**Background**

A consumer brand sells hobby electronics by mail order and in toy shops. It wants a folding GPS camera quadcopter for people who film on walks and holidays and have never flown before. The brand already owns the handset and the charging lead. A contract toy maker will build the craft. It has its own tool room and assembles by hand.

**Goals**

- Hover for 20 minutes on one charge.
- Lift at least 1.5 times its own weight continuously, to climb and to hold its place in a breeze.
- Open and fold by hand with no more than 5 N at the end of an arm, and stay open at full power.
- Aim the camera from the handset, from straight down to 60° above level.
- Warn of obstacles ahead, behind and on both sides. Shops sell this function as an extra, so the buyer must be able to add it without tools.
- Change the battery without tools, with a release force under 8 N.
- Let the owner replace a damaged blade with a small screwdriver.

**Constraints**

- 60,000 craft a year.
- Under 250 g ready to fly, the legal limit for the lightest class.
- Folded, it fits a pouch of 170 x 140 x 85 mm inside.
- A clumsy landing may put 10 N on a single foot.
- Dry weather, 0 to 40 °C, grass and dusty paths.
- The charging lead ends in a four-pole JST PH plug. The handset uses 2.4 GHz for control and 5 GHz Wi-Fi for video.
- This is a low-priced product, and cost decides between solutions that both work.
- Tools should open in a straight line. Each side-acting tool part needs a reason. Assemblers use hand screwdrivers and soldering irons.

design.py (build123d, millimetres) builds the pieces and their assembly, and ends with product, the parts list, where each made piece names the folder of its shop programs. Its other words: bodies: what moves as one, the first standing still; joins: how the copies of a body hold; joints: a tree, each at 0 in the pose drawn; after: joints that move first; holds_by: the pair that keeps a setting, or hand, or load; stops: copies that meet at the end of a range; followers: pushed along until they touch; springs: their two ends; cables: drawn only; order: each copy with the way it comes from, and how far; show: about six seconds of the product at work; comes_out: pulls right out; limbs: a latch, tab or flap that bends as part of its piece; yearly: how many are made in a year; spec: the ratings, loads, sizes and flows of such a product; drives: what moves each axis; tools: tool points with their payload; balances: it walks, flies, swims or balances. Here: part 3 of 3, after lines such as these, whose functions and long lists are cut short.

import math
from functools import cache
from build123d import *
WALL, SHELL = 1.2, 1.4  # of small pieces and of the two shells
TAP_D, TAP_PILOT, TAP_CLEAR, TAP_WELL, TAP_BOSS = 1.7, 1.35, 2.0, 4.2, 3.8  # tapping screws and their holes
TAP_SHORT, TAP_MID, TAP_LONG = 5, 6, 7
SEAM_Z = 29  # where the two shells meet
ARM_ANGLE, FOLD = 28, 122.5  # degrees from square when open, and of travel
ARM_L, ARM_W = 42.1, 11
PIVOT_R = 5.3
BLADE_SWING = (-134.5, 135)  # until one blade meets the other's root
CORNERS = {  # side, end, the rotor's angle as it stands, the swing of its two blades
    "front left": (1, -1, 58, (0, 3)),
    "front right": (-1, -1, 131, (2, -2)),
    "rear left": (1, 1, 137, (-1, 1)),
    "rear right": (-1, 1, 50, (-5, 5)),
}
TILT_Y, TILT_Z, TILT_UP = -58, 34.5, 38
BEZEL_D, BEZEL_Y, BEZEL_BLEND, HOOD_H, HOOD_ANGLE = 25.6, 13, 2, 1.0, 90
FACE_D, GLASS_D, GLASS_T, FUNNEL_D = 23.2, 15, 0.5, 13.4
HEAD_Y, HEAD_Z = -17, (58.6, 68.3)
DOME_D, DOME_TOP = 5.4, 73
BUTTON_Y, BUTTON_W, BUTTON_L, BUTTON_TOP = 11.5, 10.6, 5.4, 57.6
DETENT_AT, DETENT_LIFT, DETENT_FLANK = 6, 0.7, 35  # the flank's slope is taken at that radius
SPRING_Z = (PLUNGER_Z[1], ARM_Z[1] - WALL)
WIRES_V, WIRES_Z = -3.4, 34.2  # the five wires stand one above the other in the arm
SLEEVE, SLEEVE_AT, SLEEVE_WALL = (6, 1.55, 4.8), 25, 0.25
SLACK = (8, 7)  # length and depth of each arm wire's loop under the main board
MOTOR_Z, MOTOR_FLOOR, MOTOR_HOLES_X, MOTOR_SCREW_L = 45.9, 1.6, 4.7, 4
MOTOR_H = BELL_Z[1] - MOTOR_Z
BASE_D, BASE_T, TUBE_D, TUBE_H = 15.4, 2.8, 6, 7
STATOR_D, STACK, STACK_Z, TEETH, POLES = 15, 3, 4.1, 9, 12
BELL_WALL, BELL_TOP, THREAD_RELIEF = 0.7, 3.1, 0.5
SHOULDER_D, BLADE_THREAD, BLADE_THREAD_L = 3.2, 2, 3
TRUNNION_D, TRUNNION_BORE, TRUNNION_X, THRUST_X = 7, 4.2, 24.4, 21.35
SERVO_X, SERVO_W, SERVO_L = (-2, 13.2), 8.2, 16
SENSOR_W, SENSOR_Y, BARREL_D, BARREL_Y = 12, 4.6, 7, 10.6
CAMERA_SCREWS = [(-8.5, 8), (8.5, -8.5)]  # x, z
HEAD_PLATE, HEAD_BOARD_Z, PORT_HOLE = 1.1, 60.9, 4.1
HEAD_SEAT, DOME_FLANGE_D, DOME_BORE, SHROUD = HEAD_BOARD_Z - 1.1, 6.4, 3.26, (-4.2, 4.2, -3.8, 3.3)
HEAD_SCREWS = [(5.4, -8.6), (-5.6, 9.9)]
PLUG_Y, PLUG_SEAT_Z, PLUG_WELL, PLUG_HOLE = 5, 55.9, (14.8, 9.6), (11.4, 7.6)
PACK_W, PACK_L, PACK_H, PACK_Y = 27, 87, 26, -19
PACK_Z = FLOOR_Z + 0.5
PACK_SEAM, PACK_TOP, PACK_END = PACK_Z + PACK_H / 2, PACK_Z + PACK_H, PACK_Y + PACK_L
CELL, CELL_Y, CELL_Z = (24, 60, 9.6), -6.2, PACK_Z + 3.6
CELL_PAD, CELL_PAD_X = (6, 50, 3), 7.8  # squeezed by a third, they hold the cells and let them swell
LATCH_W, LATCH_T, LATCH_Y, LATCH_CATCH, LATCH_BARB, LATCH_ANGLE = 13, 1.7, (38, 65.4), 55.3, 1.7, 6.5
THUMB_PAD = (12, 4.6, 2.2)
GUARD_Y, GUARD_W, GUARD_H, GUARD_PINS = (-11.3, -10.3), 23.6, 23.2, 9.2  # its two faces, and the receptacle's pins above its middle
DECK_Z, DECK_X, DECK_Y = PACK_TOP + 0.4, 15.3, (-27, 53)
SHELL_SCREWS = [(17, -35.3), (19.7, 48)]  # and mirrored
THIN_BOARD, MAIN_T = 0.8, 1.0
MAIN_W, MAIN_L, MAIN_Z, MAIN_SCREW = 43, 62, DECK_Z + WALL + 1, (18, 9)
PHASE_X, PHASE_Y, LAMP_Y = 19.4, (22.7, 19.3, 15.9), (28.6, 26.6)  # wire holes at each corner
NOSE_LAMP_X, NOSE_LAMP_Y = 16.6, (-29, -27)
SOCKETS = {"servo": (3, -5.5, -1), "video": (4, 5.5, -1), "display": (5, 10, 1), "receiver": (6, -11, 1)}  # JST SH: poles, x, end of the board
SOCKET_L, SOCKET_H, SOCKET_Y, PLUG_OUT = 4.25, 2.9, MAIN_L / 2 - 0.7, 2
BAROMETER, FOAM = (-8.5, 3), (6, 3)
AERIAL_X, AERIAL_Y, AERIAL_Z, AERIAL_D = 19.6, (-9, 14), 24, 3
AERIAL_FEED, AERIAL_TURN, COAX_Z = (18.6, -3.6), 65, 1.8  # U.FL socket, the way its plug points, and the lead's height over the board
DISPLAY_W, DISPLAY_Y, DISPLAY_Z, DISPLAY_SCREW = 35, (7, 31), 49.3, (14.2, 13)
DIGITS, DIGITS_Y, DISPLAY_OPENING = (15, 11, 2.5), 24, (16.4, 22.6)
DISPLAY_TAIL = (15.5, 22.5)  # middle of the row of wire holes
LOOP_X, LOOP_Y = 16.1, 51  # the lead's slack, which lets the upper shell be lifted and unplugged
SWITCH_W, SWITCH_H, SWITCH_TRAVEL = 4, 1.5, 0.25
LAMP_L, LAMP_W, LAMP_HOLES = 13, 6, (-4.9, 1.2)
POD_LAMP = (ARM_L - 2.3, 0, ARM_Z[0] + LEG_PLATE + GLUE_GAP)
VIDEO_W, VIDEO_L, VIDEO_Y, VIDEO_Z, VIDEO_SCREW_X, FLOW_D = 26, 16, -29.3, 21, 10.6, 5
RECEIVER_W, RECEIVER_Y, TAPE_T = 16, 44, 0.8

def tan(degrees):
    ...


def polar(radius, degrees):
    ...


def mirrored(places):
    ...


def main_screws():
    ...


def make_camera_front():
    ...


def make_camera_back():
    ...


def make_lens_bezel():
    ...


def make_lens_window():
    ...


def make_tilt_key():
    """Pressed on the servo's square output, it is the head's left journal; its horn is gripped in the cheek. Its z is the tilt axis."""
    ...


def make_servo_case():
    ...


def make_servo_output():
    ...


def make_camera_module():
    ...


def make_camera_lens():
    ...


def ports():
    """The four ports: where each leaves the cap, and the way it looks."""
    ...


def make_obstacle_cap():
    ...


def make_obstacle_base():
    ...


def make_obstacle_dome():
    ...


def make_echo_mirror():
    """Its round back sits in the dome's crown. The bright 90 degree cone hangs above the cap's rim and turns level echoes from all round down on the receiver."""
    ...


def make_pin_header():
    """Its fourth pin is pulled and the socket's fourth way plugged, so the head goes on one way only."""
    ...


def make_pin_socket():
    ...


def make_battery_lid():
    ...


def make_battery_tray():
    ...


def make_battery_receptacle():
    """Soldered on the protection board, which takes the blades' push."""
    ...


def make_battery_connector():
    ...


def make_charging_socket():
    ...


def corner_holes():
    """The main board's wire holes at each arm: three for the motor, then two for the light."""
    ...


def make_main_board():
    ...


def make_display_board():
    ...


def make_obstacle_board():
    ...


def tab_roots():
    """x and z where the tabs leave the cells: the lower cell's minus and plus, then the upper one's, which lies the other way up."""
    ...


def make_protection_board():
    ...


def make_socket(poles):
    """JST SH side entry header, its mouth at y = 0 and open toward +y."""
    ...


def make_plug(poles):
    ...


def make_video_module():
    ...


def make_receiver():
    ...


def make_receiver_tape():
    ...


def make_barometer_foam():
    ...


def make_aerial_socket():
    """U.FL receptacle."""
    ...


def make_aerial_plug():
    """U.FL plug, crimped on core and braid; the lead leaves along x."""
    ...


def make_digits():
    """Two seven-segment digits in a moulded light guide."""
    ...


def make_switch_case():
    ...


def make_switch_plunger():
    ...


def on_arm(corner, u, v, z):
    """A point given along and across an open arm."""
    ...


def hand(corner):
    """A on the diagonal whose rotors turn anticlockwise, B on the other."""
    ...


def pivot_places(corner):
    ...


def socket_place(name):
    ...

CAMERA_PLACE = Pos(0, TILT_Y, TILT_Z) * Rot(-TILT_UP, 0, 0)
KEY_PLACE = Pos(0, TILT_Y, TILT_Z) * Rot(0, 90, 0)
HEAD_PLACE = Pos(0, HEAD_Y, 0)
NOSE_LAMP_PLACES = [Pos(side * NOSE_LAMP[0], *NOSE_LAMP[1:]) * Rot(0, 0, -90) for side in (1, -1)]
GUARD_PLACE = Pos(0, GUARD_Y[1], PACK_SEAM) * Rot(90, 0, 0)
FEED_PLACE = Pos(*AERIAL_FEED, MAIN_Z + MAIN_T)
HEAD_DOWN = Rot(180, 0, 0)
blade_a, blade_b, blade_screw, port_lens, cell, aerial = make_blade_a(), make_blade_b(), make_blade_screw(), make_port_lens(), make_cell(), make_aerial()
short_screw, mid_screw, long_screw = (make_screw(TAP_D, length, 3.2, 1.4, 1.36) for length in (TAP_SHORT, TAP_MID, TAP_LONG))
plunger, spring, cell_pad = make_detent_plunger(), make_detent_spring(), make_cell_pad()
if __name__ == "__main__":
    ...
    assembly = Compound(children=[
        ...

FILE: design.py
        *[Pos(x, y, DECK_Z - WALL) * HEAD_DOWN * long_screw for x, y in mirrored(SHELL_SCREWS)],  # Shell screw
        CAMERA_PLACE * make_camera_front(),  # Camera front-1
        CAMERA_PLACE * make_camera_back(),  # Camera back-1
        CAMERA_PLACE * Pos(0, GLASS_T - BEZEL_Y, 0) * Rot(90, 0, 0) * make_lens_window(),  # Lens window-1
        CAMERA_PLACE * Pos(0, GLASS_T - BEZEL_Y, 0) * Rot(90, 0, 0) * make_lens_bezel(),  # Lens bezel-1
        CAMERA_PLACE * make_camera_module(),  # Camera module-1
        CAMERA_PLACE * make_camera_lens(),  # Camera lens-1
        CAMERA_PLACE * make_servo_case(),  # Servo case-1
        KEY_PLACE * make_servo_output(),  # Servo output-1
        KEY_PLACE * make_tilt_key(),  # Tilt key-1
        *[CAMERA_PLACE * Pos(x, WALL, z) * Rot(-90, 0, 0) * long_screw for x, z in CAMERA_SCREWS],  # Camera screw
        HEAD_PLACE * make_obstacle_cap(),  # Obstacle cap-1
        HEAD_PLACE * make_obstacle_base(),  # Obstacle base-1
        HEAD_PLACE * make_obstacle_dome(),  # Obstacle dome-1
        HEAD_PLACE * Pos(0, 0, DOME_TOP - DOME_D / 2) * make_echo_mirror(),  # Echo mirror-1
        *[HEAD_PLACE * port.location * port_lens for port in ports()],  # Port lens
        HEAD_PLACE * Pos(0, 0, HEAD_BOARD_Z) * make_obstacle_board(),  # Obstacle board-1
        HEAD_PLACE * Pos(0, PLUG_Y, HEAD_BOARD_Z) * make_pin_header(),  # Pin header-1
        *[HEAD_PLACE * Pos(x, y, HEAD_SEAT) * HEAD_DOWN * mid_screw for x, y in HEAD_SCREWS],  # Obstacle screw
        Pos(0, 0, MAIN_Z) * make_main_board(),  # Main board-1
        Pos(0, HEAD_Y + PLUG_Y, MAIN_Z + MAIN_T) * make_pin_socket(),  # Pin socket-1
        Pos(0, 0, 0) * make_battery_connector(),  # Battery connector-1
        socket_place("servo") * make_socket(SOCKETS["servo"][0]),  # Servo socket-1
        socket_place("servo") * make_plug(SOCKETS["servo"][0]),  # Servo plug-1
        socket_place("video") * make_socket(SOCKETS["video"][0]),  # Video socket-1
        socket_place("video") * make_plug(SOCKETS["video"][0]),  # Video plug-1
        socket_place("display") * make_socket(SOCKETS["display"][0]),  # Display socket-1
        socket_place("display") * make_plug(SOCKETS["display"][0]),  # Display plug-1
        socket_place("receiver") * make_socket(SOCKETS["receiver"][0]),  # Receiver socket-1
        socket_place("receiver") * make_plug(SOCKETS["receiver"][0]),  # Receiver plug-1
        FEED_PLACE * make_aerial_socket(),  # Aerial socket-1
        FEED_PLACE * Rot(0, 0, AERIAL_TURN) * make_aerial_plug(),  # Aerial plug-1
        Pos(*BAROMETER, MAIN_Z + MAIN_T) * make_barometer_foam(),  # Barometer foam-1
        *[Pos(x, y, MAIN_Z + MAIN_T) * short_screw for x, y in main_screws()],  # Main board screw
        Pos(0, 0, DISPLAY_Z) * make_display_board(),  # Display board-1
        Pos(0, DIGITS_Y, DISPLAY_Z + THIN_BOARD) * make_digits(),  # Charge display-1
        Pos(0, BUTTON_Y, DISPLAY_Z + THIN_BOARD) * make_switch_case(),  # Switch case-1
        Pos(0, BUTTON_Y, DISPLAY_Z + THIN_BOARD) * make_switch_plunger(),  # Switch plunger-1
        *[Pos(x, y, DISPLAY_Z) * HEAD_DOWN * short_screw for x, y in mirrored([DISPLAY_SCREW])],  # Display screw
        Pos(0, VIDEO_Y, VIDEO_Z) * make_video_module(),  # Video module-1
        *[Pos(x, y, VIDEO_Z + THIN_BOARD) * short_screw for x, y in mirrored([(VIDEO_SCREW_X, VIDEO_Y)])],  # Video screw
        Pos(0, RECEIVER_Y, DECK_Z + WALL) * make_receiver_tape(),  # Receiver tape-1
        Pos(0, RECEIVER_Y, DECK_Z + WALL + TAPE_T) * make_receiver(),  # Satellite receiver-1
        *[Pos(side * AERIAL_X, 0, AERIAL_Z) * aerial for side in (1, -1)],  # Aerial
        Pos(0, 0, 0) * make_battery_tray(),  # Battery tray-1
        Pos(0, 0, 0) * make_battery_lid(),  # Battery lid-1
        *[Pos(0, CELL_Y, CELL_Z + k * CELL[2]) * cell for k in range(2)],  # Cell
        *[Pos(x, y, CELL_Z + 2 * CELL[2]) * cell_pad for x, y in mirrored([(CELL_PAD_X, CELL_Y + CELL[1] / 2)])],  # Cell pad
        Pos(0, 0, 0) * make_battery_receptacle(),  # Battery receptacle-1
        GUARD_PLACE * make_protection_board(),  # Protection board-1
        GUARD_PLACE * Pos(0, 0, GUARD_Y[1] - GUARD_Y[0]) * make_charging_socket(),  # Charging socket-1
    ])


def lead(d, finish, *corners):
    """A cable through (body, point) corners, each rounded to a bend of a little over three diameters."""
    points = [Vector(point) for _, point in corners]
    ways = [(b - a).normalized() for a, b in zip(points, points[1:])]
    through = [(corners[0][0], points[0], ways[0])]
    for (body, _), point, before, after in zip(corners[1:], points[1:], ways, ways[1:]):
        reach = max(3.4 * d * tan(before.get_angle(after) / 2), 0.5)
        through += [(body, point - before * reach, before), (body, point + after * reach, after)]
    through.append((corners[-1][0], points[-1], ways[-1]))
    return {"d": d, "finish": finish, "through": [[body, [round(v, 2) for v in point], [round(v, 3) for v in way]] for body, point, way in through]}


def on(body, *points):
    return [(body, point) for point in points]


def arm_leads(corner):
    """Three motor wires (26 AWG silicone, a colour to each phase) and two light wires, one above the other: down the arm, past the post, round a loop of slack and up into the main board."""
    side, end = CORNERS[corner][:2]
    starts = [Vector(ARM_L, 0, MOTOR_Z + STACK_Z - 0.75) + polar(6.2, angle) for angle in (235, 225, 215)]
    # blue goes to the light board's plus; a B arm is mirrored, but its board is not
    starts += [Vector(POD_LAMP) + Vector(LAMP_HOLES[0], v * side * end * LAMP_HOLES[1], THIN_BOARD) for v in (1, -1)]
    wires = [(1, "black", -1.6), (1, "brown", -0.6), (1, "grey", 0.4), (0.55, "blue", 1.2), (0.55, "white", 1.8)]
    out = []
    for start, (d, colour, level), hole in zip(starts, wires, corner_holes()[corner]):
        z = WIRES_Z + level
        in_arm = [tuple(start), (start.X, start.Y, z), (start.X - 5, WIRES_V, z), (SLEEVE_AT - 4, WIRES_V, z), (4, -3.5, z), (0.6, -5.1, z), (-3.2, -4.3, z), (-5.3, -1.6, z)]
        bight, low = (side * (PHASE_X + 2.2), hole[1] - end * SLACK[0]), z - SLACK[1]
        in_hull = [on_arm(corner, -14, 1.8, z), on_arm(corner, -23, 1, z), (side * 23, end * 33, z), (*bight, z), (*bight, low), (*hole, low), (*hole, MAIN_Z)]
        out.append(lead(d, f"{colour} rubber", *on(f"{corner} arm", *(on_arm(corner, *p) for p in in_arm)), *on("frame", *in_hull)))
    return out


def plug_end(name, out=0.0):
    return tuple((socket_place(name) * Pos(0, PLUG_OUT + out, SOCKET_H / 2)).position)


def in_camera(*points):
    return on("camera", *(tuple((CAMERA_PLACE * Pos(point)).position) for point in points))


def cores(d, colours, *runs):
    """Wires side by side. A run is the step from one wire to the next, and the (body, point) corners that have this step."""
    middle = (len(colours) - 1) / 2
    return [lead(d, f"{colour} plastic", *((body, Vector(point) + Vector(across) * (k - middle)) for across, corners in runs for body, point in corners)) for k, colour in enumerate(colours)]


def body_leads():
    video_top, cheek = VIDEO_Z + THIN_BOARD + 2.5, -28.5
    down_from = lambda name, z: (*plug_end(name, 4.5)[:2], z)
    feed, edge = (tuple((FEED_PLACE * Rot(0, 0, AERIAL_TURN) * Pos(out, 0, COAX_Z)).position) for out in (3.2, 9.4))
    pitch, camera_up, plug_z, receiver_z = (1, 0, 0), Vector(0, 0, 1).rotate(Axis.X, -TILT_UP), plug_end("display")[2], DECK_Z + WALL + TAPE_T + 1.6
    leads = [
        *cores(0.5, ("brown", "red", "orange"), (camera_up * 0.55, in_camera((SERVO_X[0], 0, 1), (-TRUNNION_X + 2, 0, 1))),
               ((0, 0, 0.55), on("frame", (cheek, TILT_Y, TILT_Z + 1), (cheek, -40, 30.8), (-24, -29.5, 30.4), (-11, -29.5, 30.4))),
               (pitch, on("frame", down_from("servo", 34), plug_end("servo", 4.5), plug_end("servo")))),
        *cores(0.4, ("black", "green", "white", "red"), (camera_up * 0.42, in_camera((-4.5, -SENSOR_Y, -0.9), (-4.5, 0, -0.9), (-TRUNNION_X + 2, 0, -0.9))),
               ((0, 0, 0.42), on("frame", (cheek, TILT_Y, TILT_Z - 0.9), (cheek, -40, 28.8), (-24, -29.5, 28.4), (-11, -29.5, 28.4))),
               (pitch, on("frame", (-4, VIDEO_Y - 5.7, 28.4), (-4, VIDEO_Y - 5.7, video_top)))),
        *cores(0.5, ("black", "red", "green", "white"), (pitch, on("frame", (5.5, VIDEO_Y - 5.7, video_top), (5.5, VIDEO_Y - 5.7, 29), down_from("video", 36), plug_end("video", 4.5), plug_end("video")))),
        *cores(0.5, ("blue", "white", "green", "black", "red"), ((0, -1.8, 0), on("frame", (*DISPLAY_TAIL, DISPLAY_Z))), ((-0.3, -1.8, 0), on("frame", (*DISPLAY_TAIL, plug_z))), ((-0.55, 0, 0), on("frame", (LOOP_X, 31, plug_z))),
               ((-0.55, -0.55, 0), on("frame", (LOOP_X, LOOP_Y, plug_z))), ((0.55, -0.55, 0), on("frame", (plug_end("display")[0], LOOP_Y, plug_z))),
               ((0.55, 0, 0), on("frame", plug_end("display", 5))), (pitch, on("frame", plug_end("display", 2), plug_end("display")))),
        *cores(0.5, ("yellow", "blue", "white", "green", "black", "red"), (pitch, on("frame", plug_end("receiver"), plug_end("receiver", 2))), ((0.6, 0, 0), on("frame", (-13.6, 38, plug_z))),
               ((0.6, -0.8, 0), on("frame", (-13.6, RECEIVER_Y, receiver_z))), ((0, -0.8, 0), on("frame", (-RECEIVER_W / 2, RECEIVER_Y, receiver_z)))),
        lead(0.8, "black plastic", *on("frame", feed, edge, (*edge[:2], 38), (AERIAL_X - 2.5, -3, 37), (AERIAL_X - 2.5, -15, 33), (AERIAL_X - 2.5, -15, AERIAL_Z), (AERIAL_X, AERIAL_Y[0], AERIAL_Z))),
        lead(0.8, "black plastic", *on("frame", (-9.5, -24, VIDEO_Z + THIN_BOARD), (-9.5, -24, 26), (-AERIAL_X, -24, 26), (-AERIAL_X, -15, AERIAL_Z), (-AERIAL_X, AERIAL_Y[0], AERIAL_Z))),
    ]
    for side, place in zip((1, -1), NOSE_LAMP_PLACES):
        for v, y, colour in zip((1, -1), NOSE_LAMP_Y, ("blue", "white")):
            foot = (place * Pos(LAMP_HOLES[0], v * LAMP_HOLES[1], THIN_BOARD)).position
            leads.append(lead(0.55, f"{colour} rubber", *on("frame", tuple(foot), (foot.X, foot.Y, 26.6), (foot.X, -38, 26.6), (side * 23, y, 27.2), (side * NOSE_LAMP_X, y, 27.2), (side * NOSE_LAMP_X, y, MAIN_Z))))
    for x, z in tab_roots():
        leads.append(lead(0.5, "nickel", *on("battery", (x, CELL_Y, z), (x, CELL_Y - 2, z), (x, GUARD_Y[1], z - 1))))  # the cells' flat tabs, 6 x 0.2
    return leads


def copies(name, *numbers):
    return [f"{name}-{n}" for n in numbers]


def made(folder, material, finish, **more):
    return {"folder": folder, "material": material, "finish": finish, **more}


def bought(name, material, finish, grams, **more):
    return {"bought": name, "material": material, "finish": finish, "grams": grams, **more}


def m2_holes(x, z0, z1):
    return [{"male": False, "d": 2, "pitch": 0.4, "from": [side * x, 0, z0], "to": [side * x, 0, z1]} for side in (1, -1)]


def step(put, way, travel):
    return {"put": put, "from": [round(v, 4) for v in way], "travel": travel}


BLACK, BLUE, UP, DOWN = "#2e2f31 plastic", "#14a0ff plastic", (0, 0, 1), (0, 0, -1)
MOTOR = "brushless outrunner motor 1503, 2100 KV, 7.4 V, 3 A continuous, shaft 2"  # the steady rating
SERVO = "hobby servo 2 g, 5 V, 180 deg, 0.05 N m, square output"
SWITCH = "tactile switch 4 x 4 x 1.5, surface mount, 1.6 N"
CAMERA_UNIT = "camera module 1280 x 720 with 120 deg lens, 3.3 V"
NUMBER = {corner: k for k, corner in enumerate(CORNERS, 1)}
IN_HAND = {corner: sum(hand(other) == hand(corner) for other in list(CORNERS)[:k]) for corner, k in NUMBER.items()}
ARM = {corner: f"Arm {hand(corner)}-{IN_HAND[corner]}" for corner in CORNERS}
BLADES = {corner: copies(f"Blade {hand(corner)}", 2 * IN_HAND[corner] - 1, 2 * IN_HAND[corner]) for corner in CORNERS}
TURN = {corner: 1 if hand(corner) == "A" else -1 for corner in CORNERS}
LOOKS = tuple(Vector(0, -1, 0).rotate(Axis.X, -TILT_UP))
BACKWARD = tuple(-v for v in LOOKS)


def motor_fixed(k):
    return [f"Motor base-{k}", f"Motor stator-{k}", f"Motor coils-{k}", *copies("Motor bearing", 2 * k - 1, 2 * k)]


def motor_turning(k):
    return [f"Motor bell-{k}", f"Motor magnets-{k}", f"Motor clip-{k}"]


def arm_steps(corner, k):
    return [{"group": f"cover {k}", "steps": [{"put": [f"Arm cover-{k}"]}, step([f"Light board-{k}"], UP, 10)]},
            {"group": f"arm {k}", "steps": [
                {"put": [ARM[corner]]}, step([f"Pod ring-{k}"], UP, 10), step(motor_fixed(k) + motor_turning(k), UP, 15), step(copies("Motor screw", 2 * k - 1, 2 * k), DOWN, 25),
                step([f"Wire sleeve-{k}"], DOWN, 15), step([f"Detent spring-{k}"], DOWN, 12), step([f"Detent plunger-{k}"], DOWN, 12),
                step([f"@cover {k}"], DOWN, 15), step(copies("Cover screw", 3 * k - 2, 3 * k - 1, 3 * k), DOWN, 40)]}]  # built upside down; the cover draws the greased plunger in


def all_rotors(degrees):
    return {f"{corner} rotor": degrees for corner in CORNERS}


def stowed(corner, spun=0):
    """Rotor and blades turned so that both blades lie along the folded arm."""
    side, end, stands, swings = CORNERS[corner]
    across = (TURN[corner] * (TURN[corner] * FOLD - stands)) % 180
    points_at = stands + TURN[corner] * (across - FOLD)
    first = 90 if round(math.sin(math.radians(points_at + 90))) == end else -90
    return {f"{corner} rotor": spun + across, f"{corner} blade 1": first - swings[0], f"{corner} blade 2": -first - swings[1]}


SHOW_SPIN = 2880
product = {
    "name": "Folding GPS camera quadcopter",
    "yearly": 60000,
    "balances": True,
    "pieces": {
        "Lower shell": made("lower_shell", "ABS", BLACK),
        "Upper shell": made("upper_shell", "ABS", BLACK),
        "Deck": made("deck", "ABS", BLACK),
        "Left light bar": made("light_bar_left", "PC", BLUE),
        "Right light bar": made("light_bar_right", "PC", BLUE),
        "Display window": made("display_window", "PC", "smoked grey clear"),
        "Power button": made("power_button", "ABS", BLACK),
        "Arm A": made("arm_a", "ABS", BLACK),
        "Arm B": made("arm_b", "ABS", BLACK),
        "Arm cover": made("arm_cover", "ABS", BLACK),
        "Detent plunger": made("detent_plunger", "acetal (POM)", "black plastic"),
        "Detent spring": made("detent_spring", "spring steel", "steel"),
        "Pod ring": made("pod_ring", "PC", BLUE),
        "Blade A": made("blade_a", "PA6-GF30", "#5a5c5e plastic"),
        "Blade B": made("blade_b", "PA6-GF30", "#5a5c5e plastic"),
        "Blade screw": made("blade_screw", "cold-heading steel C10C", "nickel", threads=[{"male": True, "d": BLADE_THREAD, "pitch": 0.4, "from": [0, 0, 0], "to": [0, 0, -BLADE_THREAD_L]}]),
        "Camera front": made("camera_front", "ABS", "#3a3b3d plastic"),
        "Camera back": made("camera_back", "ABS", "#3a3b3d plastic"),
        "Lens window": made("lens_window", "PC", "clear"),
        "Lens bezel": made("lens_bezel", "PC", "#101113 plastic"),
        "Tilt key": made("tilt_key", "acetal (POM)", "black plastic"),
        "Obstacle cap": made("obstacle_cap", "ABS", "#3a3b3d plastic"),
        "Obstacle base": made("obstacle_base", "ABS", BLACK),
        "Obstacle dome": made("obstacle_dome", "PC", "#0c0c0e plastic"),
        "Echo mirror": made("echo_mirror", "ABS", "chrome"),
        "Port lens": made("port_lens", "PC", "#0c0c0e plastic"),
        "Battery tray": made("battery_tray", "ABS", BLACK),
        "Battery lid": made("battery_lid", "ABS", BLACK),
        "Cell pad": made("cell_pad", "foam", "black foam"),
        "Receiver tape": made("receiver_tape", "foam", "grey foam"),
        "Barometer foam": made("barometer_foam", "foam", "black foam"),
        "Main board": made("main_board", "FR4", "blue plastic"),
        "Display board": made("display_board", "FR4", "black plastic"),
        "Light board": made("light_board", "FR4", "white plastic"),
        "Obstacle board": made("obstacle_board", "FR4", "green plastic"),
        "Protection board": made("protection_board", "FR4", "green plastic"),
        "Motor base": bought(MOTOR, "aluminium 6061", "black anodised", 0.8, threads=m2_holes(MOTOR_HOLES_X, 0, BASE_T)),
        "Motor bearing": bought(MOTOR, "bearing steel", "steel", 0.15),
        "Motor stator": bought(MOTOR, "electrical steel", "grey paint", 1.7),
        "Motor coils": bought(MOTOR, "copper", "copper", 1.6),
        "Motor bell": bought(MOTOR, "aluminium and steel", "aluminium", 3.3, threads=m2_holes(PIVOT_R, MOTOR_H - THREAD_RELIEF, MOTOR_H - BELL_TOP)),
        "Motor magnets": bought(MOTOR, "neodymium", "nickel", 1.1),
        "Motor clip": bought(MOTOR, "spring steel", "blackened steel", 0.02),
        "Servo case": bought(SERVO, "plastics and copper", "black plastic", 2.1),
        "Servo output": bought(SERVO, "acetal", "white plastic", 0.1),
        "Camera module": bought(CAMERA_UNIT, "FR4 and plastics", "#101114 plastic", 1.2),
        "Camera lens": bought(CAMERA_UNIT, "glass", "#46606e plastic", 0.1),
        "Video module": bought("5 GHz Wi-Fi video module with optical flow camera, 5 V 1.5 W", "FR4", "green paint", 4),
        "Satellite receiver": bought("GPS receiver module with compass and 15 mm patch, 3.3 V 0.1 W", "ceramic and FR4", "#d9b48f plastic", 4.5),
        "Aerial": bought("sleeve dipole aerial 2.4 and 5 GHz, with coaxial lead", "brass", "brass", 0.6),
        "Aerial socket": bought("U.FL coaxial receptacle, surface mount, 50 ohm", "plated bronze", "gold", 0.02),
        "Aerial plug": bought("U.FL coaxial plug for 0.81 cable, 50 ohm", "plated bronze", "gold", 0.05),
        "Charge display": bought("two-digit LED display, surface mount, 3.3 V 20 mA", "plastics", "#55585e plastic", 0.5),
        "Switch case": bought(SWITCH, "steel and plastics", "steel", 0.05),
        "Switch plunger": bought(SWITCH, "brass", "brass", 0.02),
        "Cell": bought("lithium polymer pouch cell 962460, 3.7 V, 1300 mAh, 25C", "lithium polymer", "aluminium", 21),
        "Battery connector": bought("blade battery connector, 2 poles, 30 A, board side", "nylon and plated brass", "black plastic", 1.1),
        "Battery receptacle": bought("blade battery receptacle, 2 poles, 30 A, pack side, solder pins", "nylon and plated bronze", "black plastic", 0.9),
        "Charging socket": bought("JST PH top entry header, 4 poles, surface mount, 2 A", "nylon and tinned brass", "white plastic", 0.5),
        "Pin header": bought("pin header 1 x 4, pitch 2.54, long pins, one pulled", "brass and nylon", "black plastic", 0.3),
        "Pin socket": bought("pin socket 1 x 4, pitch 2.54, one way plugged", "bronze and nylon", "black plastic", 0.3),
        **{f"{name.capitalize()} {part}": bought(f"JST SH {kind}, {poles} poles, 1 A", "nylon and tinned bronze", "white plastic", 0.1)
           for name, (poles, *_) in SOCKETS.items() for part, kind in (("socket", "side entry header"), ("plug", "crimp housing"))},
        "Wire sleeve": bought("heat-shrink sleeve, 4.8 across, 6 long, 125 C", "polyolefin", "black plastic", 0.03),
        "Motor screw": {"bought": f"ISO7045 M2x{MOTOR_SCREW_L}"},
        **{f"{name} screw": {"bought": f"TAPPING {TAP_D}x{TAP_SHORT}"} for name in ("Cover", "Display", "Main board", "Video")},
        "Obstacle screw": {"bought": f"TAPPING {TAP_D}x{TAP_MID}"},
        **{f"{name} screw": {"bought": f"TAPPING {TAP_D}x{TAP_LONG}"} for name in ("Hinge", "Shell", "Camera")},
    },
    "bodies": {
        "frame": ["Lower shell-1"],
        **{f"{corner} arm": [ARM[corner], f"Arm cover-{k}", f"Detent spring-{k}", f"Pod ring-{k}", f"Wire sleeve-{k}", f"Light board-{k}", *motor_fixed(k), *copies("Motor screw", 2 * k - 1, 2 * k), *copies("Cover screw", 3 * k - 2, 3 * k - 1, 3 * k)] for corner, k in NUMBER.items()},
        **{f"{corner} plunger": [f"Detent plunger-{k}"] for corner, k in NUMBER.items()},
        **{f"{corner} rotor": [*motor_turning(k), *copies("Blade screw", 2 * k - 1, 2 * k)] for corner, k in NUMBER.items()},
        **{f"{corner} blade {n}": [blade] for corner in CORNERS for n, blade in enumerate(BLADES[corner], 1)},
        "camera": ["Camera front-1", "Camera back-1", "Lens window-1", "Lens bezel-1", "Camera module-1", "Camera lens-1", "Servo case-1", *copies("Camera screw", 1, 2)],
        "battery": ["Battery tray-1", "Battery lid-1", *copies("Cell", 1, 2), *copies("Cell pad", 1, 2), "Battery receptacle-1", "Protection board-1", "Charging socket-1"],
        "button": ["Power button-1", "Switch plunger-1"],  # the cap only rests on the plunger, captive under the window
    },
    "joins": [
        *([f"{piece}-{k}", ARM[corner], "glue"] for corner, k in NUMBER.items() for piece in ("Pod ring", "Wire sleeve")),
        *([f"Light board-{k}", f"Arm cover-{k}", "glue"] for k in NUMBER.values()),
        *([piece, "Lower shell-1", "glue"] for piece in copies("Light board", 5, 6) + copies("Aerial", 1, 2)),
        *([piece, "Upper shell-1", "glue"] for piece in ("Left light bar-1", "Right light bar-1", "Display window-1")),
        *([piece, "Camera front-1", "glue"] for piece in ("Lens window-1", "Lens bezel-1", "Camera module-1")),
        *([piece, "Obstacle cap-1", "glue"] for piece in ["Obstacle dome-1", *copies("Port lens", 1, 2, 3, 4)]),
        ["Echo mirror-1", "Obstacle dome-1", "glue"],
        ["Obstacle base-1", "Upper shell-1", "snap"],
        ["Tilt key-1", "Servo output-1", "press"],
        ["Pin header-1", "Obstacle board-1", "solder"],
        *([piece, "Main board-1", "solder"] for piece in ["Pin socket-1", "Battery connector-1", "Aerial socket-1", *(f"{name.capitalize()} socket-1" for name in SOCKETS)]),
        *([f"{name.capitalize()} plug-1", f"{name.capitalize()} socket-1", "press"] for name in (*SOCKETS, "aerial")),  # pushed home by hand, held by friction, and pulled for service
        ["Barometer foam-1", "Main board-1", "glue"],
        *([piece, "Display board-1", "solder"] for piece in ("Charge display-1", "Switch case-1")),
        *(["Receiver tape-1", piece, "glue"] for piece in ("Deck-1", "Satellite receiver-1")),
        *(["Cell-1", piece, "glue"] for piece in ("Battery tray-1", "Cell-2")),  # double-sided tape
        *([pad, "Cell-2", "glue"] for pad in copies("Cell pad", 1, 2)),
        *([piece, "Protection board-1", "solder"] for piece in ("Battery receptacle-1", "Charging socket-1")),
        ["Battery lid-1", "Battery tray-1", "weld"],  # ultrasonic; the rim's energy director melts away and is left off
    ],

    "joints": [
        *({"name": f"{corner} fold", "type": "hinge", "on": "frame", "moves": f"{corner} arm", "at": on_arm(corner, 0, 0, SEAM_Z), "axis": [0, 0, -TURN[corner]], "range": [0, FOLD],
           "after": stowed(corner), "holds_by": [f"Detent plunger-{k}", "Lower shell-1"]} for corner, k in NUMBER.items()),
        *({"name": f"{corner} detent", "type": "slide", "on": f"{corner} arm", "moves": f"{corner} plunger", "at": on_arm(corner, DETENT_AT, 0, SEAM_Z), "axis": UP, "range": [0, DETENT_LIFT]} for corner in CORNERS),
        *({"name": f"{corner} rotor", "type": "hinge", "on": f"{corner} arm", "moves": f"{corner} rotor", "at": on_arm(corner, ARM_L, 0, MOTOR_Z), "axis": [0, 0, TURN[corner]]} for corner in CORNERS),
        # spin flings the blades out straight; at rest they swing freely
        *({"name": f"{corner} blade {n}", "type": "hinge", "on": f"{corner} rotor", "moves": f"{corner} blade {n}", "at": list(pivot.position), "axis": UP,
           "range": sorted(TURN[corner] * end - CORNERS[corner][3][n - 1] for end in BLADE_SWING), "holds_by": "load"} for corner in CORNERS for n, pivot in enumerate(pivot_places(corner), 1)),
        {"name": "camera tilt", "type": "hinge", "on": "frame", "moves": "camera", "at": [0, TILT_Y, TILT_Z], "axis": [-1, 0, 0], "range": [-90 - TILT_UP, 90 - TILT_UP]},
        {"name": "battery", "type": "slide", "on": "frame", "moves": "battery", "at": [0, PACK_END, PACK_SEAM], "axis": [0, 1, 0], "range": [0, PACK_L], "comes_out": True,
         "after": {"battery latch": LATCH_ANGLE}, "holds_by": ["Battery tray-1", "Lower shell-1"]},
        {"name": "power button", "type": "slide", "on": "frame", "moves": "button", "at": [0, BUTTON_Y, BUTTON_TOP], "axis": DOWN, "range": [0, SWITCH_TRAVEL], "holds_by": ["Switch plunger-1", "Switch case-1"]},
    ],
    "limbs": [
        {"name": "battery latch", "of": "Battery tray-1", "box": [[-LATCH_W / 2 - 0.5, LATCH_Y[0], PACK_Z - THUMB_PAD[2] - 1], [LATCH_W / 2 + 0.5, LATCH_Y[1] + 0.5, PACK_Z + LATCH_T + 0.5]], "at": [0, LATCH_Y[0], PACK_Z + LATCH_T / 2], "axis": [1, 0, 0], "range": [0, LATCH_ANGLE]},
    ],
    "followers": [{"joint": f"{corner} detent", "between": [f"Detent plunger-{k}", "Lower shell-1"], "toward": -1} for corner, k in NUMBER.items()],
    "springs": [{"copy": f"Detent spring-{k}", "from": [f"{corner} arm", on_arm(corner, DETENT_AT, 0, SPRING_Z[1])], "to": [f"{corner} plunger", on_arm(corner, DETENT_AT, 0, SPRING_Z[0])]} for corner, k in NUMBER.items()],
    "stops": [
        *({"joint": f"{corner} fold", "at": at, "between": [ARM[corner], shell]} for corner in CORNERS for at, shell in ((0, "Lower shell-1"), (FOLD, "Upper shell-1"))),
        {"joint": "battery", "at": 0, "between": ["Battery tray-1", "Lower shell-1"]},
        {"joint": "battery latch", "at": LATCH_ANGLE, "between": ["battery latch", "Battery lid-1"]},
        *({"joint": "power button", "at": at, "between": ["Switch plunger-1", "Switch case-1"]} for at in (0, SWITCH_TRAVEL)),
    ],
    "drives": [
        # 4.5 mN m an ampere: 3 A steady, and 9 A, the controller's limit by its shunt, only while speeding up; 15,500 rpm unloaded.
        # Hover takes 6.5 mN m at 5,900 rpm, full throttle 20 mN m for three times the weight; after 5 s of that the controller falls back to 3 A, twice the weight.
        *({"joint": f"{corner} rotor", "by": [f"Motor stator-{k}", f"Motor bell-{k}"], "rated": 0.014, "peak": 0.04, "speed": 93000} for corner, k in NUMBER.items()),
        {"joint": "camera tilt", "by": ["Servo output-1", "Servo case-1"], "rated": 0.017, "peak": 0.05, "speed": 500},
    ],
    "tools": [{"on": "Camera front-1", "at": list((CAMERA_PLACE * Pos(0, -BEZEL_Y, 0)).position), "payload_kg": 0}],
    # Rails
    #   7.4 V: two cells in series, 1300 mAh, 25C (32 A); their tabs lie on the protection board, which carries the 25 A fuse and the receptacle; the blade
    #          connector feeds the main board's inner planes. Hover takes 3.8 A and full throttle 18 A. Each controller holds winding current times
    #          duty to 4.7 A, so four at their 9 A peak take 19 A from the pack, not 36. Pulling the pack cuts every drive.
    #   5 V, 2 A: step-down converter on the main board, latched on by the power button; feeds the servo and the video module.
    #   3.3 V, 0.6 A: regulator behind the 5 V; feeds processors, sensors, radio, receiver, display and obstacle head.
    #   Charging: the kit's USB lead holds the charger; it balances both cells and reads the thermistor through the socket in the pack's nose,
    #          whose plus and middle pins each have a 2 A fuse.
    # Consumers
    #   Motors (4): each its own controller, three-phase bridge (5 A steady, 20 A in pulses) and shunt on the main board, three wires through the arm. They commutate
    #          from the induced voltage and have no encoder or brake. The bridges sleep until the flight processor arms them, and a blocked rotor stops its own.
    #   Lights (6): one transistor and a 0.2 A resettable fuse on the main board, two wires each, blue for plus. Tilt servo: servo socket, three cores through the trunnion.
    #   Front camera: four cores through the trunnion to the video module. Video module with flow camera: video socket, four cores.
    #   Display and power button: display socket, five cores. Satellite receiver and compass: receiver socket, six cores.
    #   Obstacle head: pin header and socket. Aerials: coaxial leads from the main board's U.FL socket and from the video module.
    "cables": [*(cable for corner in CORNERS for cable in arm_leads(corner)), *body_leads()],
    # Motor screws have a dry nylon patch and go in at 0.05 N m, 14 MPa under the head; no liquid thread lock, which would crack the ABS.
    # Motor and light wires are soldered by colour from above, while their slack lets the main board be held 20 mm over the deck.
    "order": [
        *(one for corner, k in NUMBER.items() for one in arm_steps(corner, k)),
        {"group": "camera face", "steps": [{"put": ["Camera front-1"]}, step(["Camera module-1", "Camera lens-1"], BACKWARD, 20), step(["Lens bezel-1"], LOOKS, 10), step(["Lens window-1"], LOOKS, 10)]},
        {"group": "servo", "steps": [{"put": ["Servo case-1", "Servo output-1"]}, step(["Tilt key-1"], (1, 0, 0), 10)]},
        {"group": "camera", "steps": [{"put": ["Camera back-1"]}, step(["@servo"], LOOKS, 20), step(["@camera face"], LOOKS, 20), step(copies("Camera screw", 1, 2), BACKWARD, 25)]},
        {"group": "controller", "steps": [{"put": ["Main board-1"]}, step(["Pin socket-1", "Aerial socket-1", *(f"{name.capitalize()} socket-1" for name in SOCKETS), "Barometer foam-1"], UP, 10), step(["Battery connector-1"], DOWN, 10)]},
        {"group": "display", "steps": [{"put": ["Display board-1"]}, step(["Charge display-1"], UP, 10), step(["Switch case-1", "Switch plunger-1"], UP, 10)]},
        {"group": "top", "steps": [
            {"put": ["Upper shell-1"]}, step(["Left light bar-1", "Right light bar-1"], DOWN, 35), step(["Display window-1"], UP, 10), step(["Power button-1"], DOWN, 35),
            step(["@display"], DOWN, 35), step(copies("Display screw", 1, 2), DOWN, 35)]},
        {"group": "obstacle sensor", "steps": [{"put": ["Obstacle board-1"]}, step(["Pin header-1"], DOWN, 10)]},
        {"group": "dome", "steps": [{"put": ["Obstacle dome-1"]}, step(["Echo mirror-1"], DOWN, 10)]},
        {"group": "obstacle head", "steps": [
            {"put": ["Obstacle cap-1"]}, step(["@dome"], DOWN, 20), *(step([f"Port lens-{k}"], port.z_dir, 8) for k, port in enumerate(ports(), 1)),
            step(["@obstacle sensor"], DOWN, 15), step(["Obstacle base-1"], DOWN, 20), step(copies("Obstacle screw", 1, 2), DOWN, 20)]},
        {"group": "pack board", "steps": [{"put": ["Protection board-1"]}, step(["Charging socket-1", "Battery receptacle-1"], (0, -1, 0), 10)]},
        {"group": "cells", "steps": [{"put": ["Cell-1"]}, step(["Cell-2"], UP, 20), step(copies("Cell pad", 1, 2), UP, 10)]},
        # the tabs are soldered on the bench, and cells and board go into the tray together
        {"group": "pack", "steps": [{"put": ["Battery tray-1"]}, step(["@cells", "@pack board"], UP, 25), step(["Battery lid-1"], UP, 25)]},
        {"put": ["Lower shell-1"]},
        step(["Video module-1"], UP, 35), step(copies("Video screw", 1, 2), UP, 35), step(copies("Light board", 5, 6) + copies("Aerial", 1, 2), UP, 30),
        step(["@camera"], UP, 35), *(step([f"@arm {k}"], UP, 45) for k in NUMBER.values()),
        step(["Deck-1"], UP, 25), step(["@controller"], UP, 30), step(copies("Main board screw", 1, 2, 3, 4), UP, 25),
        *({"put": [f"{name.capitalize()} plug-1"], "path": [[0, 3.2 * end, 0], [0, 0, 20]]} for name, (_, _, end) in SOCKETS.items()),
        step(["Aerial plug-1"], UP, 10), step(["Receiver tape-1"], UP, 20), step(["Satellite receiver-1"], UP, 20),
        step(["@top"], UP, 45), step(copies("Hinge screw", 1, 2, 3, 4), DOWN, 40), step(copies("Shell screw", 1, 2, 3, 4), DOWN, 50),
        step([blade for pair in BLADES.values() for blade in pair], UP, 15), step(copies("Blade screw", *range(1, 9)), UP, 15),
        step(["@obstacle head"], UP, 20), step(["@pack"], (0, 1, 0), 110),
    ],
    "show": [
        {"move": {"power button": SWITCH_TRAVEL}, "light": True, "seconds": 0.3},
        {"move": {"power button": 0, **all_rotors(SHOW_SPIN / 2), "camera tilt": -90 - TILT_UP}, "seconds": 1.6, "steady": True},
        {"move": {**all_rotors(SHOW_SPIN), "camera tilt": 0}, "seconds": 1.6, "steady": True},
        {"move": {joint: value for corner in CORNERS for joint, value in stowed(corner, SHOW_SPIN).items()}, "seconds": 1},
        {"move": {f"{corner} fold": FOLD for corner in CORNERS}, "seconds": 1.5},
    ],
    "spec": {"grams": 227, "volts": 7.4, "watts": 28, "run_hours": 0.33},
}
